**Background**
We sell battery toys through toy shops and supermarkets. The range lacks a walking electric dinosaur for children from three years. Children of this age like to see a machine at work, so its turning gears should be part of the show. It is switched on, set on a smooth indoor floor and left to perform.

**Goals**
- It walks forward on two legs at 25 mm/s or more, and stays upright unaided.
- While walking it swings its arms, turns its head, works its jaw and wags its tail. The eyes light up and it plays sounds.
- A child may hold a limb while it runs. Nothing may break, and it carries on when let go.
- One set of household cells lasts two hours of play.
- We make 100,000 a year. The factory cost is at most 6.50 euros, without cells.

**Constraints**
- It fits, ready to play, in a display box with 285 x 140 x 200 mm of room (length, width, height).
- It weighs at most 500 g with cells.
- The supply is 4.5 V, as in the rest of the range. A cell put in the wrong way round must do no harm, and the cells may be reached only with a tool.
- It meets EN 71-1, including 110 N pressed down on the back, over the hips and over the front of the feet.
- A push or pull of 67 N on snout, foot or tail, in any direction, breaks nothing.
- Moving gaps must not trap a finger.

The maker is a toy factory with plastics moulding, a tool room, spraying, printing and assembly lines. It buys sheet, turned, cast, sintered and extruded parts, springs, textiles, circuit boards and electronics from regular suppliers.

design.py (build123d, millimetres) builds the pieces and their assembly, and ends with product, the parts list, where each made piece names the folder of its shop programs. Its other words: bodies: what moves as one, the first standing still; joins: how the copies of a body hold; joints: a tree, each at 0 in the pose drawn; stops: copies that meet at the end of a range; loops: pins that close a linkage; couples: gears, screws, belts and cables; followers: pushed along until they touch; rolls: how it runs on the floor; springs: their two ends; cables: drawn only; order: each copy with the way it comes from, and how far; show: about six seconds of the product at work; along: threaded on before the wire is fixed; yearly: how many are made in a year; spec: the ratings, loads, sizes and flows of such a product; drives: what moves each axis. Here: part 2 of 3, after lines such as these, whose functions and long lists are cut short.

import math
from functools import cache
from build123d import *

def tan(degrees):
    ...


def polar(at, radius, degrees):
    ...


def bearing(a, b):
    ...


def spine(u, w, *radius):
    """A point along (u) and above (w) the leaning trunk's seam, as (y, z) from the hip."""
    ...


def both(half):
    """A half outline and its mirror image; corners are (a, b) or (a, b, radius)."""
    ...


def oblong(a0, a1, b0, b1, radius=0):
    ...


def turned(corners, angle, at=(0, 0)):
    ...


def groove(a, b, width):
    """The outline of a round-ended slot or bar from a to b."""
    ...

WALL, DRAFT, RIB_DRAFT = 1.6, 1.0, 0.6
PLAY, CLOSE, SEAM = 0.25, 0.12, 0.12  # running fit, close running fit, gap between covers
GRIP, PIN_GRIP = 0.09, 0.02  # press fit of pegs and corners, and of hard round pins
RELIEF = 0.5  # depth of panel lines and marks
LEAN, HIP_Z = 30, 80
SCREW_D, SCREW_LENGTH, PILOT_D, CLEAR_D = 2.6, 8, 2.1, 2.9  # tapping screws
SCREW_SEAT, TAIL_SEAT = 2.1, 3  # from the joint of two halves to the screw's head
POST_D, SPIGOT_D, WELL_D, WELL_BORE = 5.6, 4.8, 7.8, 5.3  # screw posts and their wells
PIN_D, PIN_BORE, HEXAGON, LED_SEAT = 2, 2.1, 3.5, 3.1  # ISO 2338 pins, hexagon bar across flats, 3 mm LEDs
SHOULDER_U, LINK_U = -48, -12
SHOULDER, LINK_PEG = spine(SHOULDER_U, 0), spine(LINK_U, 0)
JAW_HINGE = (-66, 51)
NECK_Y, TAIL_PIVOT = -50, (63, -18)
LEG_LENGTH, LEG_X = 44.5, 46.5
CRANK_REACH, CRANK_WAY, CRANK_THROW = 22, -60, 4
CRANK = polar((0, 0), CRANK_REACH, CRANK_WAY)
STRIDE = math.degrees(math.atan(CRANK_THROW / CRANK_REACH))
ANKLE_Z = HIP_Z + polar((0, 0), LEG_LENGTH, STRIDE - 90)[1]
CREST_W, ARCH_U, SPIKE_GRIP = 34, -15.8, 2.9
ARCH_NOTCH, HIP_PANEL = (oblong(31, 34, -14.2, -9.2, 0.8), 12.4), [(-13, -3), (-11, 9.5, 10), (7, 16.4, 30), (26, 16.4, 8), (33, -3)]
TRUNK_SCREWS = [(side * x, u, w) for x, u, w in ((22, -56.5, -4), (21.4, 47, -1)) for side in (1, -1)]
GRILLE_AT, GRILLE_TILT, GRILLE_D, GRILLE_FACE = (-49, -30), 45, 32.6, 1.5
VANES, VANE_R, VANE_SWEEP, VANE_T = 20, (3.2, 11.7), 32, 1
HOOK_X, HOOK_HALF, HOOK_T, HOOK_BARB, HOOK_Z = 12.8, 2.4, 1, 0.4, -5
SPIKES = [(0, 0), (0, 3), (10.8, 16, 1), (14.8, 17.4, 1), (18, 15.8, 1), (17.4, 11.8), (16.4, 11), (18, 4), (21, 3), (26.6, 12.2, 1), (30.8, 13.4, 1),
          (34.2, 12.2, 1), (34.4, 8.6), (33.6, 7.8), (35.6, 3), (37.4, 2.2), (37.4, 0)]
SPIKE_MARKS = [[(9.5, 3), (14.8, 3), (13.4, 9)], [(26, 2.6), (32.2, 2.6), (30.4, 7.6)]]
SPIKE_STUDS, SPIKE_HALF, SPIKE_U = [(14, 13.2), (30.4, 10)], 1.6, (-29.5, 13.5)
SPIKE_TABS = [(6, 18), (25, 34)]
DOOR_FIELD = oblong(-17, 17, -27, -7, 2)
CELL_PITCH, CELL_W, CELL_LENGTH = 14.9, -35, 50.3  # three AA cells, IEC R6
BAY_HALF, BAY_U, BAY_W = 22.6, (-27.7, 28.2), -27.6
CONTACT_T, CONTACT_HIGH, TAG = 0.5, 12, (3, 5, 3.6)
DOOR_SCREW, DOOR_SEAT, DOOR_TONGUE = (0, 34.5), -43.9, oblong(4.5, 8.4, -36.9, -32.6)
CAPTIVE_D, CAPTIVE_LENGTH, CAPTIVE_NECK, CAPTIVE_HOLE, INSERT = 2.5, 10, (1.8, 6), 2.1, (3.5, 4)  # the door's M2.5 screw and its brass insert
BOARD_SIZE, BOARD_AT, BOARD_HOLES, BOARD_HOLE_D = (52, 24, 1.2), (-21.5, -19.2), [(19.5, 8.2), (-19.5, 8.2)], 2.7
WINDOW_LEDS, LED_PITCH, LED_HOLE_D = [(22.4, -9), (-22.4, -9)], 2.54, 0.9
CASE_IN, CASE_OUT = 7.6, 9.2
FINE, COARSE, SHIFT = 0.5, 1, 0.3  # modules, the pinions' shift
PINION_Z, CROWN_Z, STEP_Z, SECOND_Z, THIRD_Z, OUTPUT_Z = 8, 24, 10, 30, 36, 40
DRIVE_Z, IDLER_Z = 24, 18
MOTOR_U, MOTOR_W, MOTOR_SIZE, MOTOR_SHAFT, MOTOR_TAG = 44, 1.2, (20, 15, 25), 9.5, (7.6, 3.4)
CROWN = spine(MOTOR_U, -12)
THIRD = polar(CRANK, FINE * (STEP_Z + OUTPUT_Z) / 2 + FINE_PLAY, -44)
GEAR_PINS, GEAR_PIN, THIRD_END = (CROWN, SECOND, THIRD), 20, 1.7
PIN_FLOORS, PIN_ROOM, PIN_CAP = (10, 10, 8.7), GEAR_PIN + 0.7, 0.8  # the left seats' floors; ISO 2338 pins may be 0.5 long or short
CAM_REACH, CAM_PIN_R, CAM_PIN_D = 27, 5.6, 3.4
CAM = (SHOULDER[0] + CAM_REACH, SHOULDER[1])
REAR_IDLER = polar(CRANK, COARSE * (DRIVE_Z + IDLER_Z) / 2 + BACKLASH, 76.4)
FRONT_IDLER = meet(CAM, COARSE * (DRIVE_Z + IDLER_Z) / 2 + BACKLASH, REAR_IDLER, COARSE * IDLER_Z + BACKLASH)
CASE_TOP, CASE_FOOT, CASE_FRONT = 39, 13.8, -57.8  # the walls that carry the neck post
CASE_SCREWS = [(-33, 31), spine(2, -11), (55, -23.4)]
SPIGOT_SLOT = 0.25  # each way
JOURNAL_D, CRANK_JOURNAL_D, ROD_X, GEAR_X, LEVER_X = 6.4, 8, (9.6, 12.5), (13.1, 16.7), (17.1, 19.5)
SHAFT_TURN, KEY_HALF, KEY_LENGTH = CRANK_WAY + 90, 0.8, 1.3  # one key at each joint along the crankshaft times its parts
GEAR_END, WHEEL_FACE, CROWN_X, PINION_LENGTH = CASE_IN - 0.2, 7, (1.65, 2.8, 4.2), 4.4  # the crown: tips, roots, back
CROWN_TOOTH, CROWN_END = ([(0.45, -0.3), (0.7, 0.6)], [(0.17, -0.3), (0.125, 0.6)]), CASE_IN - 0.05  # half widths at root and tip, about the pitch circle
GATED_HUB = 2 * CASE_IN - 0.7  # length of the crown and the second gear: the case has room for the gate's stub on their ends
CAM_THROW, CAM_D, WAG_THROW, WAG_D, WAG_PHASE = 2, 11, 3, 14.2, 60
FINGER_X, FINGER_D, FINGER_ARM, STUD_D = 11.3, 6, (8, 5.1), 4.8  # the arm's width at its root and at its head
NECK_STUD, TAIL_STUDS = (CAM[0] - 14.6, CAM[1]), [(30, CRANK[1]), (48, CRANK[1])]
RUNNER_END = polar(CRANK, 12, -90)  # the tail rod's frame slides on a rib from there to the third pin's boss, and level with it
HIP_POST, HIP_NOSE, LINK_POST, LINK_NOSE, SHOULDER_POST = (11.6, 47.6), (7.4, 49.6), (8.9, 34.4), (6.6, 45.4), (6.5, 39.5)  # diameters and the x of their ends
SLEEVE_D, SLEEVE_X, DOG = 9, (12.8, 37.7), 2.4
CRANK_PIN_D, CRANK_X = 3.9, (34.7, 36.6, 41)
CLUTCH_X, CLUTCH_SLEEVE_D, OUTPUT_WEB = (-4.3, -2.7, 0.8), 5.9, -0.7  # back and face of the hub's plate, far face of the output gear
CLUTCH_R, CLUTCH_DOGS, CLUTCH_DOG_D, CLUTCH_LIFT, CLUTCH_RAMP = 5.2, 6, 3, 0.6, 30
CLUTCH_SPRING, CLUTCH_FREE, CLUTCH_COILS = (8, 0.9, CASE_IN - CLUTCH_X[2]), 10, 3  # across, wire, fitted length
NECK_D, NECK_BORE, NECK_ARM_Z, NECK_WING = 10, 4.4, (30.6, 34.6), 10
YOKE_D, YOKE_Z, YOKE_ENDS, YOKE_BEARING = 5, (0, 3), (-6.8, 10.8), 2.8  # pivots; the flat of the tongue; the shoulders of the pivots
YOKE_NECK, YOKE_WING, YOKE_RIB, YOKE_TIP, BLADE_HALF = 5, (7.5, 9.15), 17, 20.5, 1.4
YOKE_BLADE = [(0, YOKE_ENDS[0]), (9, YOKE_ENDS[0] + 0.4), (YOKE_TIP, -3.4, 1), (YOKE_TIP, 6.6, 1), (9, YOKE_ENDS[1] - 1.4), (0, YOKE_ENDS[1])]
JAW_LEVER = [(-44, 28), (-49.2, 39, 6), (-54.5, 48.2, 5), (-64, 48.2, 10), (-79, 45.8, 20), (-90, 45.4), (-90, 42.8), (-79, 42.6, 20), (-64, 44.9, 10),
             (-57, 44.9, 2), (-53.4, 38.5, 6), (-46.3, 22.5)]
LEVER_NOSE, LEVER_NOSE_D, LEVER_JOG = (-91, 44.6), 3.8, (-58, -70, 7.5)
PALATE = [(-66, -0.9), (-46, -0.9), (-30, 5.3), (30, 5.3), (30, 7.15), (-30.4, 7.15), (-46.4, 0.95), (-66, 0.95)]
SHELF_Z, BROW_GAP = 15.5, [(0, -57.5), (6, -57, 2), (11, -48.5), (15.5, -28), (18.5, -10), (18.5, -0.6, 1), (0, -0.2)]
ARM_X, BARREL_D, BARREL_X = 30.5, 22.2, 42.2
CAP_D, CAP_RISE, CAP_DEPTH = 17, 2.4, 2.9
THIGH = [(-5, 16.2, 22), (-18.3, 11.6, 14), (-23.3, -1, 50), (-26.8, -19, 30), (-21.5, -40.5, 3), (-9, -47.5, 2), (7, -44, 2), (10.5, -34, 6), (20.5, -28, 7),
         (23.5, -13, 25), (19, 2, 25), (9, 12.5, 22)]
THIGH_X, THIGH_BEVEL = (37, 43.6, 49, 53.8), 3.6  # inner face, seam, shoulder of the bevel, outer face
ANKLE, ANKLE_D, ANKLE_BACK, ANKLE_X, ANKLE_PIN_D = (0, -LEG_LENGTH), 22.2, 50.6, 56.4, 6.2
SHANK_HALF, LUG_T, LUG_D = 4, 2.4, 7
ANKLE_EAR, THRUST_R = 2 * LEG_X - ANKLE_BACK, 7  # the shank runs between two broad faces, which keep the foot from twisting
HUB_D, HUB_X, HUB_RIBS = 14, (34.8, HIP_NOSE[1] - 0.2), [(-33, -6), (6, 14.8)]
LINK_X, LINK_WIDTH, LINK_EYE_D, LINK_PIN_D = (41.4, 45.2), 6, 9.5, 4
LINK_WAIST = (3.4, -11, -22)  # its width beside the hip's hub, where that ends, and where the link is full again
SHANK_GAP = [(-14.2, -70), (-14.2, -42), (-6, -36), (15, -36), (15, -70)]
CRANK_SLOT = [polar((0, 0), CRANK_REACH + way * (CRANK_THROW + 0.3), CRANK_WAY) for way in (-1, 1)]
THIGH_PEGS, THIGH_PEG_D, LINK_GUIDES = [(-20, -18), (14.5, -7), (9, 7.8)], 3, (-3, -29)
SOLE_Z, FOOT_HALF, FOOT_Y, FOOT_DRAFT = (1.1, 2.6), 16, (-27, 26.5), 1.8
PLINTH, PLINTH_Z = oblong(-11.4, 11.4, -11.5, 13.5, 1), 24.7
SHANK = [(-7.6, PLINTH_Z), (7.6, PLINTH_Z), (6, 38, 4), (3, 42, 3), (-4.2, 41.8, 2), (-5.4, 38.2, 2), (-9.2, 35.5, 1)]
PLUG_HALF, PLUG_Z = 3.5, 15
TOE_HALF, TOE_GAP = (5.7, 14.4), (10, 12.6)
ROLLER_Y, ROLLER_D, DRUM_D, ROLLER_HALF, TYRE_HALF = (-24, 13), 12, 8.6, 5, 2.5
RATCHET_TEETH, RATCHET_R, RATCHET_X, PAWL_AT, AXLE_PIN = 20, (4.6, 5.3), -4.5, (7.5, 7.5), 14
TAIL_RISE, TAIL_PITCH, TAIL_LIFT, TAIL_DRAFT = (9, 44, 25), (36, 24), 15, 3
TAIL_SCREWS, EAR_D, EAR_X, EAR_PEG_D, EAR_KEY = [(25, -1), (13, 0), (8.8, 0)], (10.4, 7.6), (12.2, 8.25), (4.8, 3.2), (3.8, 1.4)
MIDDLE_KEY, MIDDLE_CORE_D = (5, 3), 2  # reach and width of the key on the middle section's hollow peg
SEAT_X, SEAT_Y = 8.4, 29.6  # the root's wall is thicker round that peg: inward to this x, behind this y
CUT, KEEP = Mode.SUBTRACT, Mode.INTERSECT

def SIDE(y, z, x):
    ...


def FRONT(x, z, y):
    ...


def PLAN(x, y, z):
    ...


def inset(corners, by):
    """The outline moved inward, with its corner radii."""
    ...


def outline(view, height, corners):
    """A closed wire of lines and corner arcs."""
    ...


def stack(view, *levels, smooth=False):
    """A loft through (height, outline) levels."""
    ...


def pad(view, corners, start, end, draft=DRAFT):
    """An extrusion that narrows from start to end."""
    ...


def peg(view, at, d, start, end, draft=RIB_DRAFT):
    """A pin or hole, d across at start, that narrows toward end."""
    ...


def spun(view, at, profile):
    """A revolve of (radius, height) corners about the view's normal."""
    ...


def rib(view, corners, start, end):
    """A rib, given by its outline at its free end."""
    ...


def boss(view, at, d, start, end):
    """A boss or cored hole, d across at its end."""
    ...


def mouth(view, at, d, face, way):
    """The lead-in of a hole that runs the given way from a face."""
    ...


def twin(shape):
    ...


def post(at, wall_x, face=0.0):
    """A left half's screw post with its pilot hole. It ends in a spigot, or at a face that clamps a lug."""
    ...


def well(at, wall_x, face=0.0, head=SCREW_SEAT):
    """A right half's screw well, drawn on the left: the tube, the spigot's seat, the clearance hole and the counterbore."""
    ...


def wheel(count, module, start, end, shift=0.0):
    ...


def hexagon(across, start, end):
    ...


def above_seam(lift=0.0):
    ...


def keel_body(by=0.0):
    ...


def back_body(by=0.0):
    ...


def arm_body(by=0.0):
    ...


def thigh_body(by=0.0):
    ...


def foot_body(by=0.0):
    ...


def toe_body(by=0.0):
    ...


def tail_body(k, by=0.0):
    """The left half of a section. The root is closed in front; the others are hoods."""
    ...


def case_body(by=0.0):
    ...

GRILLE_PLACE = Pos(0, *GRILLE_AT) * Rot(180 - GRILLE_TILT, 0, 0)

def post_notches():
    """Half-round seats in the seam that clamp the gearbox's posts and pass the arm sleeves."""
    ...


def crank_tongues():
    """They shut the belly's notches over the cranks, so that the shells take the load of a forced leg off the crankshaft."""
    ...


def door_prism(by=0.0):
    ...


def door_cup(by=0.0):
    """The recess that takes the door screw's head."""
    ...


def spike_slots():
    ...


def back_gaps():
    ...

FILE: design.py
def make_back_shell():
    with BuildPart() as shell:
        add(back_body())
        add(pad(FRONT, oblong(-40, 40, -9, 40), ARCH_U - 0.6, ARCH_U + 0.6, 0) - back_body(RELIEF), mode=CUT)
        add(back_body(-RELIEF) & pad(SIDE, HIP_PANEL, -40, 40, 0))
        add([back_body(WALL), *twin(rib(PLAN, ARCH_NOTCH[0], 25, ARCH_NOTCH[1]))], mode=CUT)
        add(above_seam(SEAM / 2), mode=KEEP)
        add(crank_tongues())
        inside = back_body(WALL / 2)
        add([rib(PLAN, oblong(-2.8, 2.8, u + a - 1.3, u + b + 1.3, 0.5), 40, CREST_W - SPIKE_GRIP) & inside for u in SPIKE_U for a, b in SPIKE_TABS])
        add([pad(PLAN, oblong(-SPIKE_HALF - 0.2, SPIKE_HALF + 0.2, u - 0.2, u + SPIKES[-1][0] + 0.2), CREST_W, 40, -10) for u in SPIKE_U], mode=CUT)
        add([*back_gaps(), *post_notches(), *spike_slots()], mode=CUT)
        add([boss(PLAN, at, POST_D, 36, at[2]) & inside for at in TRUNK_SCREWS])
        add([peg(PLAN, at, PILOT_D, at[2], at[2] + reach) for at, reach in zip(TRUNK_SCREWS, (11.5, 11.5, 12.5, 12.5))], mode=CUT)
    return shell.part


def make_spike_strip():
    with BuildPart() as strip:
        for side in (1, -1):
            add(stack(SIDE, (0, inset(SPIKES, 0)), (side * (SPIKE_HALF - 0.4), inset(SPIKES, 0.05)), (side * SPIKE_HALF, inset(SPIKES, 0.4))))
            add([pad(SIDE, mark, side * SPIKE_HALF, side * (SPIKE_HALF - 0.7), 20) for mark in SPIKE_MARKS], mode=CUT)
            add([peg(SIDE, at, 1.8, side * SPIKE_HALF, side * (SPIKE_HALF - 0.5), 20) for at in SPIKE_STUDS], mode=CUT)
        half = SPIKE_HALF - 0.1
        for a, b in SPIKE_TABS:  # cemented into the back's sockets
            add(pad(FRONT, both([(half, 1), (half, -SPIKE_GRIP), (half - 0.4, -SPIKE_GRIP - 0.5)]), a, b, 0))
    return strip.part


def chest_body(by=0.0):
    """The chest under the grille, in the grille's own frame."""
    return keel_body(by).moved(GRILLE_PLACE.inverse())


def hook_windows():
    return twin(rib(PLAN, oblong(HOOK_X, HOOK_X + 1.6, -3, 3), 3, HOOK_Z))


def make_grille():
    r, (hub, field) = GRILLE_D / 2, VANE_R
    with BuildPart() as grille:
        add(spun(PLAN, (0, 0), [(field, GRILLE_FACE - 1.5), (field, GRILLE_FACE), (r - 0.5, GRILLE_FACE, 0.8), (r, -4), (r - 1.3, -4),
                                (r - 1.6, GRILLE_FACE - 1.5)]))
        add(chest_body(-0.05), mode=CUT)
        add(spun(PLAN, (0, 0), [(0, 0), (hub + 0.9, 0), (hub + 0.8, GRILLE_FACE - 0.2), (hub - 0.4, GRILLE_FACE - 0.2), (hub - 0.6, GRILLE_FACE + 0.4, 0.4),
                                (0, GRILLE_FACE + 0.5)]))
        with BuildSketch() as vanes:
            with BuildLine() as path:
                ThreePointArc((hub, 0), polar((0, 0), (hub + field) / 2, -0.7 * VANE_SWEEP), polar((0, 0), field + 0.5, -VANE_SWEEP))
            vane = SlotArc(path.line.edge(), VANE_T, mode=Mode.PRIVATE)
            with PolarLocations(0, VANES):
                add(vane)
        extrude(amount=GRILLE_FACE - 0.3)
        back, barb = HOOK_X - HOOK_T, HOOK_X + 0.1 + HOOK_BARB
        hook = [(back - 0.2, 1), (HOOK_X, 1), (HOOK_X, HOOK_Z), (barb, HOOK_Z), (barb, HOOK_Z - 0.3), (HOOK_X - 0.1, HOOK_Z - 1.4), (back, HOOK_Z - 1.4),
                (back - 0.1, -0.8)]
        add(twin(pad(FRONT, hook, -3, 3, 0) & pad(PLAN, oblong(0, r, -HOOK_HALF, HOOK_HALF), 1, HOOK_Z - 2)))
        add(hook_windows(), mode=CUT)
    return grille.part


def make_battery_door():
    with BuildPart() as door:
        add((door_prism() & keel_body()) - keel_body(WALL))
        add(pad(PLAN, DOOR_FIELD, -56, -33) - keel_body(0.3), mode=CUT)
        for tongue in twin(pad(PLAN, DOOR_TONGUE, -56, -30, 0)):
            add(((tongue & keel_body(WALL + 0.3)) + (tongue & door_prism() & keel_body(WALL / 2))) - keel_body(2 * WALL))
        add([rib(PLAN, oblong(-19, 19, u - 0.6, u + 0.6), -50, CELL_W - 7.4) & keel_body(WALL / 2) for u in (-12, 12)])
        add(door_cup(WALL - 0.2) & keel_body(WALL / 2))
        add([door_cup(), peg(PLAN, DOOR_SCREW, CAPTIVE_HOLE, -50, -40, 0)], mode=CUT)  # the screw's neck turns in the hole; its thread can't fall back through
    return door.part


def contact_outline(cells):
    half, tag = (cells - 1) * CELL_PITCH / 2 + 4.5, (TAG[0] + (GRIP if cells == 1 else -0.1)) / 2
    return both([(half, -CONTACT_HIGH, 1), (half, 0, 1), (tag, 0), (tag, TAG[cells], 0.6)])


def contact_hole(cells):
    """The eye that takes the wire, or the fitter's hook."""
    return (0, TAG[1] - 1.6 if cells == 1 else -1), 1


def contact(cells):
    hole, d = contact_hole(cells)
    with BuildPart() as plate:
        with BuildSketch():
            add(Face(outline(PLAN, 0, contact_outline(cells))))
            with Locations(hole):
                Circle(d / 2, mode=CUT)
        extrude(amount=CONTACT_T, dir=(0, 0, 1))
    return plate.part


def make_end_contact():
    return contact(1)


def make_bridge_contact():
    """With its tag bent over, as it sits in the battery box."""
    under, half = WALL + 0.03, contact_outline(2)[2][0]
    with BuildPart() as plate:
        add(contact(2))
        add(pad(PLAN, oblong(-5, 5, under + CONTACT_T, 9), -1, 1, 0), mode=CUT)
        add(pad(FRONT, oblong(-half, half, 0, TAG[2] - under), under, under + CONTACT_T, 0))
    return plate.part


CELL_SPRING = (4.6, 0.45, BAY_U[1] - BAY_U[0] - 2 * CONTACT_T - CELL_LENGTH)  # across, wire, fitted length


def coil(outer, wire, length):
    with BuildPart() as spring:
        with BuildSketch():
            Circle(outer / 2)
            Circle(outer / 2 - wire, mode=CUT)
        extrude(amount=length)
    return spring.part


def make_cell_spring():
    return coil(*CELL_SPRING)


def make_board():
    with BuildPart() as board:
        with BuildSketch():
            Rectangle(*BOARD_SIZE[:2])
            with Locations(*BOARD_HOLES):
                Circle(BOARD_HOLE_D / 2, mode=CUT)
            with Locations(*WINDOW_LEDS), GridLocations(LED_PITCH, 0, 2, 1):
                Circle(LED_HOLE_D / 2, mode=CUT)
        extrude(amount=BOARD_SIZE[2])
    return board.part


# ---------------------------------------------------------------- gearbox and linkage
def post_cores(by=0.0):
    """The cores that hollow the hip, link and shoulder posts from inside."""
    return [boss(SIDE, at, d + 2 * by, CASE_IN - 1, end + by) for at, d, end in (((0, 0), 5.2, 44.2), (LINK_PEG, 3.4, 41), (SHOULDER, 3, 30.5))]


def post_pilots():
    return [peg(SIDE, (0, 0), PILOT_D, HIP_NOSE[1], 43), peg(SIDE, SHOULDER, PILOT_D, SHOULDER_POST[1], 29)]


MOTOR_PLACE = Rot(-LEAN, 0, 0) * Pos(0, MOTOR_U, MOTOR_W)


def case_notches():
    """What passes the joint of the two halves: the motor's end, the neck post and the tail yoke."""
    length, (tail_y, tail_z) = MOTOR_SIZE[2], TAIL_PIVOT
    motor_end = [peg(PLAN, (0, 0), 10.2, length - 1, length + 4, 0), pad(PLAN, oblong(-6, 6, -9.6, -3), length - 1, length + 4, 0)]
    return [*(room.moved(MOTOR_PLACE) for room in motor_end), peg(PLAN, (0, NECK_Y), NECK_D + PLAY, CASE_FOOT - 1, CASE_TOP + 1, 0),
            peg(PLAN, (0, tail_y), YOKE_D + PLAY, tail_z + YOKE_ENDS[0] - 4, tail_z + YOKE_ENDS[1] + 5, 0),
            *(pad(SIDE, oblong(64, 70, tail_z + low - gap, tail_z + high + gap), -1, reach, RIB_DRAFT)
              for (low, high), gap, reach in ((YOKE_Z, 0.4, YOKE_NECK + 1.8), (YOKE_ENDS, 0.2, BLADE_HALF + 1.8)))]


@cache
def case_half():
    across, _, length = MOTOR_SIZE
    with BuildPart() as case:
        add(case_body())
        add(case_body(WALL), mode=CUT)

        # cradle of a 130-size motor, and the bearings of neck post and tail yoke
        ribs = [rib(SIDE, [spine(u, w) for u, w, _ in oblong(MOTOR_U - 11.8, MOTOR_U + 11.5, w - 1.3, w - 0.1)], CASE_IN + 0.5, 0)
                for w in (MOTOR_W, MOTOR_W + 5, MOTOR_W + 20)]
        for end, way in zip(YOKE_ENDS, (-1, 1)):
            face = TAIL_PIVOT[1] + end + 0.2 * way
            ribs.append(rib(SIDE, oblong(58.6, 66.6, face, face + 1.8 * way), CASE_IN + 0.5, 0))
        add(ribs)
        can = peg(PLAN, (0, 0), across + 0.2, -0.05, length + 0.1, 0) & pad(PLAN, oblong(-CASE_IN, CASE_IN, -20, 20), -5, 40, 0)
        add([room.moved(MOTOR_PLACE) for room in (can, peg(PLAN, (0, 0), 6.06, -3, 1, 0))], mode=CUT)
        add(case_notches(), mode=CUT)

        # posts of the leg, its link and the arm
        add([hip_post(), peg(SIDE, (0, 0), HIP_NOSE[0], HIP_POST[1], HIP_NOSE[1]), peg(SIDE, SHOULDER, SHOULDER_POST[0], CASE_OUT, SHOULDER_POST[1])])
        (root, shell), (nose, tip), eye = LINK_POST, LINK_NOSE, LINK_X[0] - 0.2
        add(spun(SIDE, LINK_PEG, [(0, CASE_OUT), (root / 2, CASE_OUT), (root / 2 - (shell - CASE_OUT) * tan(RIB_DRAFT), shell), (nose / 2, eye),
                                  (nose / 2 - 0.04, tip - 0.3), (nose / 2 - 0.34, tip), (0, tip)]))
        add(post_cores() + post_pilots(), mode=CUT)
        add([peg(SIDE, at, JOURNAL_D + PLAY, CASE_IN - 1, CASE_OUT + 1, 0) for at in (REAR_IDLER, FRONT_IDLER, CAM)], mode=CUT)
        add([peg(SIDE, CRANK, CRANK_JOURNAL_D + CLOSE, CASE_IN - 1, CASE_OUT + 1, 0), mouth(SIDE, CRANK, CRANK_JOURNAL_D, CASE_OUT, -1)], mode=CUT)
        add(peg(SIDE, polar(CAM, 5.4, -90), PIN_D, CASE_IN - 1, CASE_OUT + 1, 0), mode=CUT)  # for a jig's pin that times the cam gears to the cranks
    return case.part


def hip_post(by=0.0, end=HIP_POST[1]):
    return peg(SIDE, (0, 0), HIP_POST[0] + by, CASE_OUT, end)


def pin_boss(at, floor):
    return boss(SIDE, at, 4, CASE_OUT - 0.5, floor + PIN_CAP)


def pin_seat(at, d, floor, face=CASE_IN):
    """A blind hole, with a lead-in, that shuts a gear pin in."""
    r = d / 2
    wide = r + (CASE_IN - face) * tan(RIB_DRAFT) / 2
    return spun(SIDE, at, [(0, face - 0.1), (wide + 0.35, face - 0.1), (wide, face + 0.25), (r, CASE_IN + 0.3), (r, floor), (0, floor)])


def finger_windows():
    neck = oblong(NECK_Y - 5.1, NECK_Y + 5.1, NECK_ARM_Z[0] - 0.4, NECK_ARM_Z[1] + 0.4)
    tail = oblong(TAIL_PIVOT[0] - 5.8, TAIL_PIVOT[0] + 6, TAIL_PIVOT[1] + YOKE_Z[0] - 0.4, TAIL_PIVOT[1] + YOKE_Z[1] + 0.4)
    return [pad(SIDE, window, CASE_OUT + 1, 5.9) for window in (neck, tail)]


def stud_pilot():
    return peg(SIDE, TAIL_STUDS[0], PILOT_D, ROD_X[1] + 0.2, ROD_X[1] - SCREW_LENGTH - 0.2)


def make_left_gearbox_half():
    with BuildPart() as case:
        add(case_half())
        add([peg(SIDE, at, STUD_D, CASE_OUT, ROD_X[1] + 0.2) for at in (NECK_STUD, *TAIL_STUDS)])
        add(boss(SIDE, TAIL_STUDS[0], SPIGOT_D, CASE_IN, ROD_X[1] - SCREW_LENGTH - 0.2))
        add([stud_pilot(), *finger_windows()], mode=CUT)
        add(boss(SIDE, THIRD, 4, CASE_IN, THIRD_END + 0.3))
        add([pin_boss(at, floor) for at, floor in zip(GEAR_PINS, PIN_FLOORS)])
        add(rib(SIDE, groove(RUNNER_END, THIRD, 1.2), CASE_OUT - 0.5, PIN_FLOORS[2] + PIN_CAP))
        add([pin_seat(at, PIN_D - PIN_GRIP, floor, face) for at, floor, face in zip(GEAR_PINS, PIN_FLOORS, (CASE_IN, CASE_IN, THIRD_END + 0.3))], mode=CUT)
        for at in CASE_SCREWS:
            solid, holes = post(at, CASE_OUT - 0.4)
            add(solid)
            add(holes, mode=CUT)
    return case.part


def make_right_gearbox_half():
    with BuildPart() as case:
        add(case_half())
        add([pin_boss(at, PIN_ROOM - floor) for at, floor in zip(GEAR_PINS, PIN_FLOORS)])
        add([pin_seat(at, PIN_BORE, PIN_ROOM - floor) for at, floor in zip(GEAR_PINS, PIN_FLOORS)], mode=CUT)
        for at in CASE_SCREWS:
            solid, holes = well(at, CASE_OUT - 0.4)
            add(solid)
            add(holes, mode=CUT)
        for at in CASE_SCREWS[:2]:  # the spigots far from the gear pins lie in slots, which take up the halves' shrinkage
            ends = [polar(at, way * SPIGOT_SLOT, bearing(CROWN, at)) for way in (-1, 1)]
            add(pad(SIDE, groove(*ends, SPIGOT_D + 0.15), -1, 0.9, 0), mode=CUT)
        mirror(about=Plane.YZ, mode=Mode.REPLACE)
    return case.part


def make_pinion():
    with BuildPart() as gear:
        add(wheel(PINION_Z, FINE, 0, PINION_LENGTH, SHIFT))
        add(peg(SIDE, (0, 0), 1.95, -1, 5, 0), mode=CUT)  # the motor's 2 mm shaft
    return gear.part


def make_crown_gear():
    pitch, (tip, root, back) = FINE * CROWN_Z / 2, CROWN_X
    with BuildPart() as gear:
        add([peg(SIDE, (0, 0), 2 * pitch + 1.4, root, back, 0), wheel(STEP_Z, FINE, back, GEAR_END, SHIFT), boss(SIDE, (0, 0), 3.9, root, CROWN_END - GATED_HUB)])
        add(peg(SIDE, (0, 0), 3.9, GEAR_END, CROWN_END, 0))  # the thrust of the pinion sets this face on the case
        tooth = stack(SIDE, *((x, both([(half, pitch + r) for half, r in corners])) for x, corners in zip((root, tip), CROWN_TOOTH)))
        add([tooth.rotate(Axis.X, k * 360 / CROWN_Z) for k in range(CROWN_Z)])
        add(peg(SIDE, (0, 0), PIN_BORE, -9, 9, 0), mode=CUT)
    return gear.part


def make_second_gear():
    with BuildPart() as gear:
        add([wheel(SECOND_Z, FINE, 4.7, WHEEL_FACE, -SHIFT), peg(SIDE, (0, 0), 4.4, WHEEL_FACE, GATED_HUB - GEAR_END, 0), boss(SIDE, (0, 0), 6.25, 4.7, -4.3),
             wheel(STEP_Z, FINE, -GEAR_END, -4.3, SHIFT)])
        add(peg(SIDE, (0, 0), PIN_BORE, -9, 9, 0), mode=CUT)
    return gear.part


def make_third_gear():
    with BuildPart() as gear:
        add([wheel(THIRD_Z, FINE, -WHEEL_FACE, -4.8, -SHIFT), peg(SIDE, (0, 0), 4.4, -WHEEL_FACE, -GEAR_END, 0), wheel(STEP_Z, FINE, -4.8, THIRD_END, SHIFT)])
        add(peg(SIDE, (0, 0), PIN_BORE, -9, 9, 0), mode=CUT)
    return gear.part


def clutch_dogs(by=0.0):
    face = CLUTCH_X[1]
    return [peg(SIDE, polar((0, 0), CLUTCH_R, k * 360 / CLUTCH_DOGS), CLUTCH_DOG_D + by, face, face + CLUTCH_LIFT + by, 90 - CLUTCH_RAMP)
            for k in range(CLUTCH_DOGS)]


def make_output_gear():
    with BuildPart() as gear:
        add(wheel(OUTPUT_Z, FINE, *CLUTCH_X[1:], -SHIFT))
        add(peg(SIDE, (0, 0), 16, CLUTCH_X[2], OUTPUT_WEB, DRAFT) - boss(SIDE, (0, 0), CLUTCH_SPRING[0] + 1, OUTPUT_WEB, CLUTCH_X[2]), mode=CUT)
        add([peg(SIDE, (0, 0), CLUTCH_SLEEVE_D + 0.1, CLUTCH_X[1], CASE_IN), *clutch_dogs(0.05)], mode=CUT)
    return gear.part


def shaft_key(start, end, top, by=0.0):
    """A key that stands over one flat of the crankshaft, or its notch."""
    return pad(SIDE, oblong(-KEY_HALF - by, KEY_HALF + by, HEXAGON / 2 - 1, top + by), start, end, 0)


def make_clutch_hub():
    """Its sleeve carries the output gear, and is the shoulder against which both drive gears are pressed."""
    back, face, _ = CLUTCH_X
    with BuildPart() as hub:
        add([peg(SIDE, (0, 0), 2 * CLUTCH_R + CLUTCH_DOG_D + 1, face, back), *clutch_dogs()])
        add([peg(SIDE, (0, 0), CLUTCH_SLEEVE_D, face, CASE_IN), peg(SIDE, (0, 0), CLUTCH_SLEEVE_D - 0.15, back, -CASE_IN)])
        add(twin(shaft_key(CASE_IN, CASE_IN + KEY_LENGTH, CLUTCH_SLEEVE_D / 2 - 0.25)))
        add(hexagon(HEXAGON + 0.06, -10, 10), mode=CUT)
    return hub.part

def make_clutch_spring():
    return coil(*CLUTCH_SPRING)


def hexagon_shaft(half):
    with BuildPart() as shaft:
        with BuildSketch(Plane.YZ):
            RegularPolygon(HEXAGON / 2, 6, major_radius=False)
        extrude(amount=half, both=True)
    return shaft.part


SHAFT_HALF = (CRANK_X[0], GEAR_X[1] - 0.2)


def make_crankshaft():
    return hexagon_shaft(SHAFT_HALF[0])


def make_gear_shaft():
    return hexagon_shaft(SHAFT_HALF[1])


def display_gear(count, hub_d, throw=0.0, way=0.0, cores=()):
    """A coloured gear. With a throw, its hub is an eccentric; cores: radius, angle and diameter of the holes that hollow it."""
    inner, outer = GEAR_X
    rim, web = COARSE * (count - 2.5) - 3, inner + WALL
    with BuildPart() as gear:
        add(wheel(count, COARSE, inner, outer))
        add(peg(SIDE, (0, 0), rim, outer, web, DRAFT), mode=CUT)
        add([peg(SIDE, (0, 0), JOURNAL_D, web, outer), peg(SIDE, polar((0, 0), throw, way), hub_d, inner, CASE_OUT + 0.2)])
        for r, angle, d in cores:
            add(peg(SIDE, polar((0, 0), r, way + angle), d, CASE_OUT, outer, 0), mode=CUT)
    return gear.part


def sleeve(end):
    """A journal that runs on into the case. The sleeves of two gears meet there, which stops the press."""
    tube = peg(SIDE, (0, 0), JOURNAL_D, CASE_OUT + 0.2, end)
    return tube - boss(SIDE, (0, 0), HEXAGON + 0.6, end, CASE_IN - 0.4) - mouth(SIDE, (0, 0), HEXAGON - 0.3, CASE_IN - 0.4, 1)


def shaft_seat():
    return hexagon(HEXAGON - GRIP, 0, CRANK_X[1])


def make_drive_gear():
    r = CRANK_JOURNAL_D / 2
    with BuildPart() as gear:
        add(display_gear(DRIVE_Z, WAG_D, WAG_THROW, WAG_PHASE - SHAFT_TURN, [(6.2, 0, 4), (5.5, 55, 2.6), (5.5, -55, 2.6)]))
        add(spun(SIDE, (0, 0), [(0, CASE_IN), (r - 0.15, CASE_IN), (r, CASE_IN + 0.15), (r, CASE_OUT + 0.2), (0, CASE_OUT + 0.2)]))
        add([shaft_seat(), mouth(SIDE, (0, 0), HEXAGON, CASE_IN, 1)], mode=CUT)
        add([shaft_key(CASE_IN, CASE_IN + KEY_LENGTH + 0.2, 2.8, 0.1), shaft_key(GEAR_X[1] - KEY_LENGTH - 0.2, GEAR_X[1], JOURNAL_D / 2, 0.1)], mode=CUT)
    return gear.part


def make_idler_gear():
    with BuildPart() as gear:
        add([display_gear(IDLER_Z, 8), sleeve(0)])
        add(shaft_seat(), mode=CUT)
    return gear.part


def make_cam_gear():
    with BuildPart() as gear:
        add([display_gear(DRIVE_Z, CAM_D, CAM_THROW, -90, [(4.8, 0, 3.2)]), sleeve(-KEY_LENGTH)])
        add(peg(SIDE, (-CAM_PIN_R, 0), CAM_PIN_D, GEAR_X[0] + WALL, LEVER_X[1] + 0.6))
        add([shaft_seat(), pad(SIDE, oblong(-5, 0.1, -5, 5), -2, KEY_LENGTH, 0)], mode=CUT)  # the two half sleeves meet one way only
    return gear.part


def make_crank():
    inner, outer, tip = CRANK_X
    key = GEAR_X[1] - KEY_LENGTH
    with BuildPart() as crank:
        add([peg(SIDE, (0, 0), 2 * CRANK_THROW + 5, inner, outer), boss(SIDE, (0, 0), JOURNAL_D, inner, GEAR_X[1]),
             peg(SIDE, (-CRANK_THROW, 0), CRANK_PIN_D, outer, tip), shaft_key(key, GEAR_X[1], JOURNAL_D / 2 - 0.15)])
        add([shaft_seat(), boss(SIDE, (0, 0), HEXAGON + 0.6, key, inner - 8), mouth(SIDE, (0, 0), HEXAGON - 0.3, inner - 8, 1)], mode=CUT)
    return crank.part


def yoke(at, d, throw, sides=0.0, ends=0.0):
    """The window in which an eccentric runs, or the frame round it."""
    wide, high = (d + PLAY) / 2 + sides, (d + PLAY) / 2 + throw + ends
    return oblong(at[0] - wide, at[0] + wide, at[1] - high, at[1] + high, 0.42 * d + 1.1 * sides)


def guide_slot(at, d, throw):
    return groove((at[0] - throw - 0.2, at[1]), (at[0] + throw + 0.2, at[1]), d + PLAY)


def rod(outlines, openings):
    with BuildPart() as slider:
        add([pad(SIDE, corners, *ROD_X, 0) for corners in outlines])
        add([pad(SIDE, opening, 0, 20, 0) for opening in openings], mode=CUT)
    return slider.part


def finger_eye(y, low, high, by=0.0):
    """The window that takes a finger's round head, or the frame round it."""
    half = FINGER_D / 2 + 0.1 + by
    return oblong(y - half, y + half, low - 0.3 - by, high + 0.3 + 0.8 * by, 0.3 + by)


def make_neck_rod():
    frame = finger_eye(NECK_Y, CAM[1] - 4, NECK_ARM_Z[1], 3)
    return rod([frame, oblong(NECK_Y, CAM[0], frame[0][1], CAM[1] + 7.6), yoke(CAM, CAM_D, CAM_THROW, 4.6, 3.6)],
               [yoke(CAM, CAM_D, CAM_THROW), guide_slot(SHOULDER, SHOULDER_POST[0], CAM_THROW), guide_slot(NECK_STUD, STUD_D, CAM_THROW),
                finger_eye(NECK_Y, *NECK_ARM_Z)])


def make_tail_rod():
    y, (low, high) = TAIL_PIVOT[0], (TAIL_PIVOT[1] + z for z in YOKE_Z)
    frame = finger_eye(y, CRANK[1] - 2, high, 3)
    return rod([frame, oblong(CRANK[0], y, frame[0][1], frame[2][1]), yoke(CRANK, WAG_D, WAG_THROW, 5, 2.8)],
               [yoke(CRANK, WAG_D, WAG_THROW), *(guide_slot(at, STUD_D, WAG_THROW) for at in TAIL_STUDS), finger_eye(y, low, high)])


CAM_LOW = (CAM[0], CAM[1] - CAM_THROW)  # the eccentric's centre while the jaw is shut


def lever_plan(inner, outer):
    """The jaw lever seen from above: it steps toward the middle under the jaw."""
    start, end, step = LEVER_JOG
    return pad(PLAN, [(-inner, 20), (-inner, start), (step - inner, end), (step - inner, -130), (step - outer, -130), (step - outer, end), (-outer, start),
                      (-outer, 20)], -20, 80, 0)


def make_jaw_lever():
    way, reach, half = bearing(SHOULDER, CAM_LOW), math.dist(SHOULDER, CAM_LOW), (CAM_D + PLAY) / 2
    fork = both([(4, 0), (half + 2.4, reach - half - 4, 3), (half + 2.4, reach + 4.5, 1), (half, reach + 4.5, 0.5),
                 (half, reach - half - CAM_THROW - 0.4, half - 0.5)])
    with BuildPart() as lever:
        add([pad(SIDE, JAW_LEVER, -20, 0, 0), pad(SIDE, turned(fork, way - 90, SHOULDER), -20, 0, 0), peg(SIDE, SHOULDER, 11, -20, 0, 0),
             peg(SIDE, LEVER_NOSE, LEVER_NOSE_D, -20, 0, 0)])
        add(lever_plan(*ROD_X), mode=KEEP)
        add(peg(SIDE, SHOULDER, SHOULDER_POST[0] + 0.15, -20, 0, 0), mode=CUT)
    return lever.part


def sleeve_bore():
    return peg(SIDE, (0, 0), SHOULDER_POST[0] + PLAY, CASE_OUT, 45)


def make_arm_lever():
    near, far = (CAM_REACH - CAM_PIN_R - 0.3, 0), (CAM_REACH + CAM_PIN_R + 0.3, 0)
    with BuildPart() as lever:
        add([pad(SIDE, groove((0, 0), far, CAM_PIN_D + 4), *LEVER_X, 0), *(peg(SIDE, (0, 0), SLEEVE_D + 0.2, LEVER_X[0], end) for end in SLEEVE_X)])
        add([sleeve_bore(), pad(SIDE, groove(near, far, CAM_PIN_D + PLAY), 0, 30, 0), pad(SIDE, oblong(-9, 9, -DOG / 2, DOG / 2), SLEEVE_X[1] - 3, 45, 0)],
            mode=CUT)
    return lever.part


def finger(low, high):
    """The arm by which a rod turns an upright shaft; its round head lies in the rod's window."""
    root, neck = (width / 2 for width in FINGER_ARM)
    arm = turned(both([(root, 0), (root, 3), (neck, FINGER_X - 2.2), (neck, FINGER_X)]), -90)
    return pad(PLAN, arm, low, high, 0) + peg(PLAN, (FINGER_X, 0), FINGER_D, low, high, 0)


NECK_TOP = JAW_HINGE[1] + SHELF_Z + 1.5


def neck_bores():
    """The wires' way, cored from both ends."""
    return [boss(PLAN, (0, 0), NECK_BORE, end, CASE_TOP) for end in (0, NECK_TOP + 12)]


def make_neck_post():
    r, under, over = NECK_D / 2, JAW_HINGE[1] + PALATE[3][1] + 0.2, JAW_HINGE[1] + PALATE[4][1] - 0.2
    collars = [(CASE_TOP - WALL - 1.7, CASE_TOP - WALL - 0.2), (CASE_TOP + 0.1, CASE_TOP + 1.6), (under - 1.5, under), (over, over + 1.5)]
    with BuildPart() as neck:
        add(peg(PLAN, (0, 0), NECK_D, CASE_FOOT - 1, NECK_TOP, 0))
        add([finger(*NECK_ARM_Z) & pad(FRONT, oblong(-1, 15, *NECK_ARM_Z), 0, 5 * way, RIB_DRAFT) for way in (1, -1)])
        wing = r - NECK_WING * tan(DRAFT)
        add(pad(PLAN, both([(0, -r), (NECK_WING, -wing, 0.6), (NECK_WING, wing, 0.6), (1, r)]), under, over, 0))  # the key that turns the head
        add([peg(PLAN, (0, 0), NECK_D + (1.6, 1.6, 3.4, 3.4)[k], *collar, 0) for k, collar in enumerate(collars)])
        add(neck_bores(), mode=CUT)
    return neck.part


def make_tail_yoke():
    """Its tongue is a cross: an upright blade, and a flat whose wings lie between the tail root's front wall and its rib."""
    (wing, front), rear = YOKE_WING, YOKE_RIB - 0.15
    flat = [(3.2, -3.2, 2), (YOKE_NECK, 4), (YOKE_NECK, front), (wing, front), (wing, rear), (YOKE_NECK, rear), (YOKE_NECK, YOKE_TIP, 1)]
    with BuildPart() as pivot:
        add([pad(PLAN, both(flat), *YOKE_Z, 0), finger(*YOKE_Z)])
        for face, end, way in zip(YOKE_Z, YOKE_ENDS, (-1, 1)):
            add(pad(SIDE, YOKE_BLADE, -3, 3, 0) & pad(PLAN, oblong(-BLADE_HALF, BLADE_HALF, 0, YOKE_TIP), face, end, RIB_DRAFT))
            add([boss(PLAN, (0, 0), YOKE_D + 0.8, face, end), peg(PLAN, (0, 0), YOKE_D, end, end + way * YOKE_BEARING)])
        add([boss(PLAN, (0, 0), 2, end + way * 4, YOKE_Z[0]) for end, way in zip(YOKE_ENDS, (-1, 1))], mode=CUT)
    return pivot.part


# ---------------------------------------------------------------- arms and caps
def mirrored(shape):
    with BuildPart() as other:
        add(shape)
        mirror(about=Plane.YZ, mode=Mode.REPLACE)
    return other.part


def cap_seat(at, face, by=0.0):
    return peg(SIDE, at, CAP_D + 0.1 + 2 * by, face - CAP_DEPTH - by, face + 9, 0)


def make_cap():
    r = CAP_D / 2
    with BuildPart() as cap:
        with BuildSketch(Plane.XY):
            with BuildLine():
                crown = TangentArc((CAP_RISE, 0.5), (0, r), tangent=(0, 1))
                skirt = Polyline(crown @ 1, (0.4 - CAP_DEPTH, r), (-CAP_DEPTH, r - 0.3), (-CAP_DEPTH, r - 1.3), (-0.7, r - 1.4))
                under = TangentArc((CAP_RISE - 1.3, 0.5), skirt @ 1, tangent=(0, 1))
                Polyline(under @ 0, (CAP_RISE - 1.3, 0), (CAP_RISE, 0), crown @ 0)
            make_face()
        revolve(axis=Axis.X)
    return cap.part


@cache
def make_left_arm():
    floor = SLEEVE_X[1]
    with BuildPart() as arm:
        add(arm_body())
        add(arm_body(1.4) - peg(SIDE, (0, 0), BARREL_D - 2, floor, 45, 0), mode=CUT)
        add([boss(SIDE, (0, 0), SLEEVE_D + 2.6, floor + 0.5, ARM_X + 1.5)])
        add([peg(SIDE, (0, 0), SLEEVE_D + 0.05, ARM_X, floor), sleeve_bore(), cap_seat((0, 0), BARREL_X)], mode=CUT)
        add(pad(SIDE, oblong(-5, 5, 0.04 - DOG / 2, DOG / 2 - 0.04), floor + 0.5, floor - 2.8, 0) - sleeve_bore())  # dogs that the sleeve drives
    return arm.part


def make_right_arm():
    return mirrored(make_left_arm())


# ---------------------------------------------------------------- legs
def link_guides(start, end):
    return [rib(SIDE, oblong(LINK_PEG[0] - 2.5, LINK_PEG[0] + 2.5, z - 0.6, z + 0.6), start, end) for z in LINK_GUIDES]


def plate_body(by=0.0):
    inner, seam = THIGH_X[:2]
    return pad(SIDE, inset(THIGH, by), seam - SEAM + by, inner + by) + peg(SIDE, ANKLE, ANKLE_D - 2 * by, seam - SEAM + by, inner + by, DRAFT)


def plate_reliefs():
    """Room for the shank."""
    return [pad(SIDE, SHANK_GAP, ANKLE_EAR, 50, 0), peg(SIDE, ANKLE, ANKLE_D + 0.1, ANKLE_EAR, 50, 0)]


def plate_bores(by=0.0):
    """The bore for the hip post, and the slot for the crank pin."""
    return [hip_post(CLOSE + 2 * by, HIP_POST[1] + 0.15 + by) + peg(SIDE, (0, 0), HIP_NOSE[0] + 0.4 + 2 * by, HIP_POST[1], 51),
            pad(SIDE, groove(*CRANK_SLOT, CRANK_PIN_D + PLAY + 2 * by), THIGH_X[0], 45, RIB_DRAFT)]


def ankle_pin():
    r = ANKLE_PIN_D / 2
    tip = r - (ANKLE_BACK - 0.3 - ANKLE_EAR) * tan(RIB_DRAFT)
    return spun(SIDE, ANKLE, [(0, ANKLE_EAR), (r, ANKLE_EAR), (tip, ANKLE_BACK - 0.3), (tip - 0.3, ANKLE_BACK), (0, ANKLE_BACK)])


@cache
def make_left_thigh_plate():
    inner, seam = THIGH_X[:2]
    floor = inner + WALL - 0.3
    sweep = [polar((0, 0), -LINK_U, 180 - LEAN + way * (STRIDE + 1.5)) for way in (-1, 1)]
    with BuildPart() as plate:
        add(plate_body())
        add([plate_body(WALL), *plate_reliefs()], mode=CUT)
        r, root = HUB_D / 2, HUB_D / 2 + (HUB_X[1] - inner) * tan(RIB_DRAFT)
        add(spun(SIDE, (0, 0), [(0, HUB_X[0]), (root - 0.05, HUB_X[0]), (root, inner), (r, HUB_X[1] - 0.4), (r - 0.4, HUB_X[1]), (0, HUB_X[1])]))
        add([rib(SIDE, oblong(-0.6, 0.6, *span), floor, seam - SEAM) for span in HUB_RIBS])
        add([rib(SIDE, groove(*CRANK_SLOT, CRANK_PIN_D + 3), floor, CRANK_X[2] + 0.2), *link_guides(floor, LINK_X[0] - 0.2)])
        add([boss(SIDE, ANKLE, ANKLE_PIN_D + 2, floor, ANKLE_EAR), ankle_pin()])
        add([rib(SIDE, turned(oblong(-THRUST_R, THRUST_R, -0.6, 0.6), angle, ANKLE), floor, ANKLE_EAR) for angle in (0, 90)])
        add([boss(SIDE, at, THIGH_PEG_D + 2.6, floor, seam - SEAM) for at in THIGH_PEGS])
        add([*plate_bores(), mouth(SIDE, (0, 0), HIP_POST[0] - 0.5, HUB_X[0], 1), pad(SIDE, groove(*sweep, LINK_POST[0] - 0.6), 30, floor + 1, 0)], mode=CUT)
        add([peg(SIDE, ANKLE, PILOT_D, ANKLE_BACK, floor), *(peg(SIDE, at, THIGH_PEG_D - GRIP, seam - 3, seam, 0) for at in THIGH_PEGS)], mode=CUT)
        add([peg(SIDE, at, THIGH_PEG_D - 0.6, seam, floor) for at in THIGH_PEGS], mode=CUT)
    return plate.part


def make_right_thigh_plate():
    return mirrored(make_left_thigh_plate())


def shank_room():
    return pad(SIDE, inset(SHANK_GAP, -0.4), THIGH_X[1] - 1, ANKLE_BACK, 3)


@cache
def make_left_thigh_cover():
    seam, r, back = THIGH_X[1], ANKLE_D / 2, ANKLE_BACK
    inside = thigh_body(WALL / 2)
    with BuildPart() as cover:
        add(thigh_body())
        add([thigh_body(WALL), shank_room()], mode=CUT)
        add(spun(SIDE, ANKLE, [(0, back), (r, back), (r - 0.4, ANKLE_X, 1.2), (0, ANKLE_X)]))
        add(boss(SIDE, ANKLE, ANKLE_D + 0.1, 60, back) & inside)
        add([cap_seat(ANKLE, ANKLE_X), peg(SIDE, ANKLE, CLEAR_D, 40, 60, 0)], mode=CUT)
        add([guide & inside for guide in link_guides(58, LINK_X[1] + 0.2)])
        socket = LINK_NOSE[1] + 0.6  # holds the end of the plate's hub, so that both halves of the thigh carry the hip
        add((boss(SIDE, (0, 0), HUB_D + 2.4, 58, socket) - peg(SIDE, (0, 0), HUB_D + 0.16, socket, 58)) & inside)
        for at in THIGH_PEGS:
            add([boss(SIDE, at, THIGH_PEG_D + 0.9, 58, seam) & inside, spun(SIDE, at,
                [(0, seam + 1), (THIGH_PEG_D / 2, seam + 1), (THIGH_PEG_D / 2, seam - 2.6), (THIGH_PEG_D / 2 - 0.3, seam - 2.9), (0, seam - 2.9)])])
    return cover.part


def make_right_thigh_cover():
    return mirrored(make_left_thigh_cover())


def make_levelling_link():
    with BuildPart() as link:
        with BuildSketch(Plane.YZ.offset(LINK_X[0])):
            waist, low, full = LINK_WAIST
            Polygon(*both([(LINK_WIDTH / 2, -LEG_LENGTH), (LINK_WIDTH / 2, full), (waist / 2, low), (waist / 2, 0)]), align=None)
            Circle(LINK_EYE_D / 2)
            with Locations(ANKLE):
                Circle(LINK_WIDTH / 2)
            Circle((LINK_NOSE[0] + CLOSE) / 2, mode=CUT)
        extrude(amount=LINK_X[1] - LINK_X[0])
        add(peg(SIDE, ANKLE, LINK_PIN_D, LINK_X[1], LINK_X[1] + 3))
    return link.part


def shank_pilot():
    return boss(PLAN, (0, 0), PILOT_D - 0.2, 0, PLINTH_Z - 0.5)


def make_shank():
    ankle, eye = (0, ANKLE_Z), (LINK_PEG[0], ANKLE_Z + LINK_PEG[1])
    with BuildPart() as shank:
        for side in (1, -1):
            add([pad(SIDE, SHANK, 0, side * SHANK_HALF), pad(SIDE, oblong(-PLUG_HALF, PLUG_HALF, PLUG_Z + 0.1, PLINTH_Z + 1), 0, side * SHANK_HALF)])
            pocket = [(-6, 26.3, 0.5), (5.7, 26.3, 0.5), (5.2, 31.5, 0.5), (0, 30.6, 4), (-7, 33, 0.5)]
            add(pad(SIDE, pocket, side * SHANK_HALF, side * LUG_T / 2), mode=CUT)
        add([pad(SIDE, corners, -LUG_T / 2, LUG_T / 2, 0) for corners in (groove(ankle, eye, LUG_D), [ankle, eye, (eye[0] - 1, eye[1] - 3), (-8.6, 34.6)])])
        add([*twin(boss(SIDE, ankle, ANKLE_PIN_D + 0.08, 9, 0)), peg(SIDE, eye, LINK_PIN_D + CLOSE, -9, 9, 0), shank_pilot()], mode=CUT)
    return shank.part


# ---------------------------------------------------------------- feet
def plug_slot(by=0.0):
    return rib(PLAN, oblong(-SHANK_HALF - 0.05 - by, SHANK_HALF + 0.05 + by, -PLUG_HALF - 0.05 - by, PLUG_HALF + 0.05 + by), PLINTH_Z + 0.5, PLUG_Z)


def toe_gap():
    half, high = TOE_GAP
    return pad(PLAN, oblong(-half - 0.6, half + 0.6, -29.5, -22), 0, high, 3)


def plinth_body(by=0.0):
    return pad(PLAN, inset(PLINTH, by), 19 - by, PLINTH_Z - by, 18)


def sole_outline(by):
    return inset(oblong(-FOOT_HALF, FOOT_HALF, *FOOT_Y, 1.6), 1.2 + by)


def make_foot():
    with BuildPart() as foot:
        add([foot_body(), plinth_body()])
        add([foot_body(WALL), plinth_body(WALL), toe_gap(), pad(PLAN, sole_outline(0), 0, SOLE_Z[1], 0)], mode=CUT)
        add(plug_slot(1.4) & pad(PLAN, oblong(-9, 9, -9, 9), PLUG_Z, PLINTH_Z - 0.5, 0))
        add(plug_slot(), mode=CUT)
        keeper = rib(PLAN, oblong(AXLE_PIN / 2 + 0.45, AXLE_PIN / 2 + 1.5, -19, 30), PLINTH_Z, 4)  # keeps the axle pins in
        add(twin(keeper & (foot_body(WALL / 2) + plinth_body(WALL / 2))))
        for y, z in PAWL_PIVOTS:  # keeps the pawl from flipping over when the toy is upside down
            add(rib(PLAN, oblong(0.25 - ROLLER_HALF, ROLLER_HALF - 0.25, y - 5.75, y - 4.65), PLINTH_Z, z + 1.1) & foot_body(WALL / 2))
    return foot.part


def make_toe_block():
    half, high = TOE_GAP
    with BuildPart() as toes:
        add(toe_body())
        add([toe_body(1.5), pad(PLAN, oblong(-7.2, 7.2, -29.9, -22), 0, high - 0.6)], mode=CUT)
        latch = [(half - 2, -27.6), (half - 0.1, -27.6), (half - 0.1, -24.85), (half + 2, -24.85), (half + 2, -23.3), (half - 2, -23.3)]
        add(twin(pad(PLAN, latch, high - 0.1, SOLE_Z[1] + 0.05, RIB_DRAFT)))  # hooked behind the foot's front wall
    return toes.part


PAWL_PIVOTS = [(y + PAWL_AT[0], ROLLER_D / 2 + PAWL_AT[1]) for y in ROLLER_Y]
AXLES = [(y, ROLLER_D / 2) for y in ROLLER_Y] + PAWL_PIVOTS
CHEEK_X = (ROLLER_HALF + 0.25, ROLLER_HALF + 1.85)


def sole_well(by=0.0):
    return boss(PLAN, (0, 0), WELL_BORE + 1 + 2 * by, 0, PLUG_Z - WALL + by)


def make_sole():
    with BuildPart() as sole:
        add([pad(PLAN, sole_outline(0.08), *SOLE_Z, 0), pad(PLAN, oblong(-CHEEK_X[1] - 0.15, CHEEK_X[1] + 0.15, ROLLER_Y[0] - 2.9, 0), *SOLE_Z, 0)])
        for y, (pawl_y, pawl_z) in zip(ROLLER_Y, PAWL_PIVOTS):
            side = [(y - 2.8, 2), (y - 2.6, 9, 1), (pawl_y - 2, pawl_z + 2.5, 2), (pawl_y + 2.5, pawl_z + 2.5, 2), (pawl_y + 2.8, 2)]
            add(twin(pad(SIDE, side, 0, 9, 0) & pad(PLAN, oblong(CHEEK_X[0] - 0.1, CHEEK_X[1] + 0.1, -40, 40), 2, 18, RIB_DRAFT)))
            add(pad(PLAN, oblong(0.1 - CHEEK_X[0], CHEEK_X[0] - 0.1, y - 5.6, y + 5.6), 0, 4, 0), mode=CUT)
        add(sole_well(WALL) & pad(PLAN, oblong(-9, 9, -9, 9), SOLE_Z[0], 20, 0))
        add([sole_well(), peg(PLAN, (0, 0), CLEAR_D, 0, 20, 0), *(peg(SIDE, at, PIN_D - PIN_GRIP, -9, 9, 0) for at in AXLES)], mode=CUT)
    return sole.part


def make_roller():
    low, high = RATCHET_R
    saw = [polar((0, 0), r, 80 + 360 / RATCHET_TEETH * k + lag) for k in range(RATCHET_TEETH) for r, lag in ((low + 0.05, 0), (high, 0.5), (high, 3.5))]
    with BuildPart() as roller:
        add([pad(SIDE, saw, RATCHET_X, -TYRE_HALF, 0), peg(SIDE, (0, 0), DRUM_D, -TYRE_HALF, TYRE_HALF), *twin(peg(SIDE, (0, 0), 4.4, TYRE_HALF, ROLLER_HALF))])
        add(peg(SIDE, (0, 0), PIN_BORE, -9, 9, 0), mode=CUT)
    return roller.part


def make_tyre():
    with BuildPart() as tyre:
        add(spun(SIDE, (0, 0), [(DRUM_D / 2 - 0.2, -TYRE_HALF), (ROLLER_D / 2, -TYRE_HALF, 0.6), (ROLLER_D / 2, TYRE_HALF, 0.6),
                                (DRUM_D / 2 - 0.2, TYRE_HALF)]))
    return tyre.part


def make_pawl():
    y, z = PAWL_AT
    tip = polar((-y, -z), RATCHET_R[0] + 0.2, 78.5)
    with BuildPart() as pawl:
        add(pad(SIDE, [tip, (tip[0] + 0.15, tip[1] + 1.5, 0.3), (-1, 1.9), (0.5, -2), (-3, -2.2, 2)], RATCHET_X, -TYRE_HALF - 0.3, 0))
        add([peg(SIDE, (0, 0), 4.6, RATCHET_X, end) for end in (-ROLLER_HALF, ROLLER_HALF)])
        add(peg(SIDE, (0, 0), PIN_BORE + 0.1, -9, 9, 0), mode=CUT)
    return pawl.part


# ---------------------------------------------------------------- tail
def ear_key(angle, by=0.0):
    """The key on the tip's peg, which stops the tip both ways."""
    return turned(oblong(-EAR_KEY[0] - 4 * by, 0, -EAR_KEY[1] / 2 - by, EAR_KEY[1] / 2 + by), angle)


def middle_key(start, end, draft, swing=0, by=0.0):
    """The key that stops the middle section both ways or, fanned out by its swing, the slot that lies along the root."""
    reach, half = MIDDLE_KEY[0] + 4 * by, MIDDLE_KEY[1] / 2 + by
    fan = turned([(0, half), (-2 * reach, half)], -swing / 2) + turned([(-2 * reach, -half), (0, -half)], swing / 2)
    return pad(SIDE, fan, start, end, draft) & peg(SIDE, (0, 0), 2 * reach, start, end, draft)


def ear_body(k, by=0.0):
    x, r = EAR_X[k - 1], EAR_D[k - 1] / 2 - by
    return spun(SIDE, (0, 0), [(0, x), (r, x), (r - 0.2, x + 2.8 - by, 0.8), (0, x + 2.8 - by)])


def yoke_slot():
    flat, blade = oblong(4, YOKE_TIP + 0.5, YOKE_Z[0] - 0.1, YOKE_Z[1] + 0.1), [(max(y, 4), z) for y, z, _ in inset(YOKE_BLADE, -0.2)]
    return pad(SIDE, turned(flat, -TAIL_RISE[0]), -1, YOKE_NECK + 0.05, RIB_DRAFT) + pad(SIDE, turned(blade, -TAIL_RISE[0]), -1, BLADE_HALF + 0.05, RIB_DRAFT)


def tail_half(k, fixing):
    inside = tail_body(k, WALL / 2) + pad(SIDE, oblong(-20, 50, -20, 20), -2, 0.1, 0)
    with BuildPart() as half:
        add(tail_body(k))
        add(tail_body(k, WALL), mode=CUT)
        if k == 1:
            x, along_root = EAR_X[0], Rot(TAIL_RISE[0] - TAIL_RISE[1] - TAIL_LIFT / 2, 0, 0)
            add([ear_body(k), peg(SIDE, (0, 0), EAR_PEG_D[0], x, SEAT_X - 0.4), middle_key(x, SEAT_X, RIB_DRAFT).moved(along_root)])
            add(peg(SIDE, (0, 0), MIDDLE_CORE_D, SEAT_X - 0.4, x), mode=CUT)
        elif k:
            x = EAR_X[k - 1]
            add([ear_body(k), peg(SIDE, (0, 0), EAR_PEG_D[1], x, x - 3), pad(SIDE, ear_key(0), x, x - 2.6, 0)])
        else:  # the yoke's tongue lies in two walls
            add(rib(SIDE, turned(oblong(YOKE_RIB, YOKE_RIB + 1.3, -20, 20), -TAIL_RISE[0]), 17, 0) & tail_body(k, WALL / 2))
            add(yoke_slot(), mode=CUT)
            add(rib(SIDE, oblong(SEAT_Y, 50, -20, 20), 17, SEAT_X) & tail_body(k, WALL / 2))  # takes the middle's peg and key
        if k < len(TAIL_PITCH):
            bend, pivot = TAIL_RISE[k + 1] - TAIL_RISE[k], Pos(0, TAIL_PITCH[k], 0)
            keys = [pad(SIDE, ear_key(bend + TAIL_LIFT * n / 2, 0.03), 3, 20, 0) for n in range(3)] if k else [middle_key(3, 20, 0, TAIL_LIFT, 0.03)]
            add([hole.moved(pivot) for hole in (peg(SIDE, (0, 0), EAR_PEG_D[k] + PLAY, 3, 20, 0), *keys)], mode=CUT)
        solid, holes = post(TAIL_SCREWS[k], 16) if fixing is post else well(TAIL_SCREWS[k], 16, head=TAIL_SEAT)
        add([s & inside for s in solid])
        add([h - (tail_body(k) - tail_body(k, 1)) if fixing is post else h for h in holes], mode=CUT)
    return half.part


def make_left_tail_root():
    return tail_half(0, post)


def make_right_tail_root():
    return mirrored(tail_half(0, well))


def make_left_tail_middle():
    return tail_half(1, post)


def make_right_tail_middle():
    return mirrored(tail_half(1, well))


def make_left_tail_tip():
    return tail_half(2, post)


def make_right_tail_tip():
    return mirrored(tail_half(2, well))


# ---------------------------------------------------------------- bought parts
def turned_part(profile):
    with BuildPart() as part:
        add(spun(PLAN, (0, 0), profile))
    return part.part


def cross_recess(d, top):
    return [pad(PLAN, turned(oblong(-d / 2, d / 2, -0.3, 0.3), angle), top + 0.1, top / 2, 8) for angle in (0, 90)]


def make_screw(d, length, flange=0.0):
    head, top = 0.95 * d, 0.83 * d
    washer = [(flange / 2, 0), (flange / 2, 0.6), (head, 0.6)] if flange else [(head, 0)]
    with BuildPart() as screw:
        add(spun(PLAN, (0, 0), [(0, -length), (0.1 * d, -length), (d / 2, 0.8 * d - length), (d / 2, 0), *washer, (head, 0.48 * d), (0.64 * d, top), (0, top)]))
        add(cross_recess(d, top), mode=CUT)
    return screw.part


def make_captive_screw():
    r, head, top, (neck, length) = CAPTIVE_D / 2, CAPTIVE_D, 2.1, CAPTIVE_NECK
    with BuildPart() as screw:
        add(spun(PLAN, (0, 0), [(0, -CAPTIVE_LENGTH), (r - 0.3, -CAPTIVE_LENGTH), (r, 0.3 - CAPTIVE_LENGTH), (r, -length), (neck / 2, -length), (neck / 2, 0),
                                (head, 0), (head, 0.9), (0.58 * head, top), (0, top)]))
        add(cross_recess(CAPTIVE_D, top), mode=CUT)
    return screw.part


def make_insert():
    d, length = INSERT
    return turned_part([(CAPTIVE_D / 2, 0), (d / 2, 0), (d / 2, -length), (CAPTIVE_D / 2, -length)])


def connector_box(series, ways, by=0.0):
    pitch, ends, width = series[:3]
    half = ((ways - 1) * pitch + ends) / 2 - by
    return oblong(by - width / 2, width / 2 - by, -half, half)


def plug_body(series, ways, by=0.0):
    """Its key runs in the slot of the socket's wall."""
    return pad(PLAN, connector_box(series, ways, 0.5 + by), 1.2, series[4], 0) + pad(PLAN, oblong(0, series[2] / 2, -0.5, 0.5), 2.4, series[4], 0)


def make_plug(series, ways):
    with BuildPart() as plug:
        add(plug_body(series, ways))
    return plug.part


def make_socket(series, ways):
    with BuildPart() as socket:
        add(pad(PLAN, connector_box(series, ways), 0, series[3], 0))
        add(plug_body(series, ways, PIN_GRIP), mode=CUT)
    return socket.part


def make_pin(length):
    r = PIN_D / 2
    return turned_part([(0, 0), (r - 0.2, 0), (r, 0.2), (r, length - 0.2), (r - 0.2, length), (0, length)])
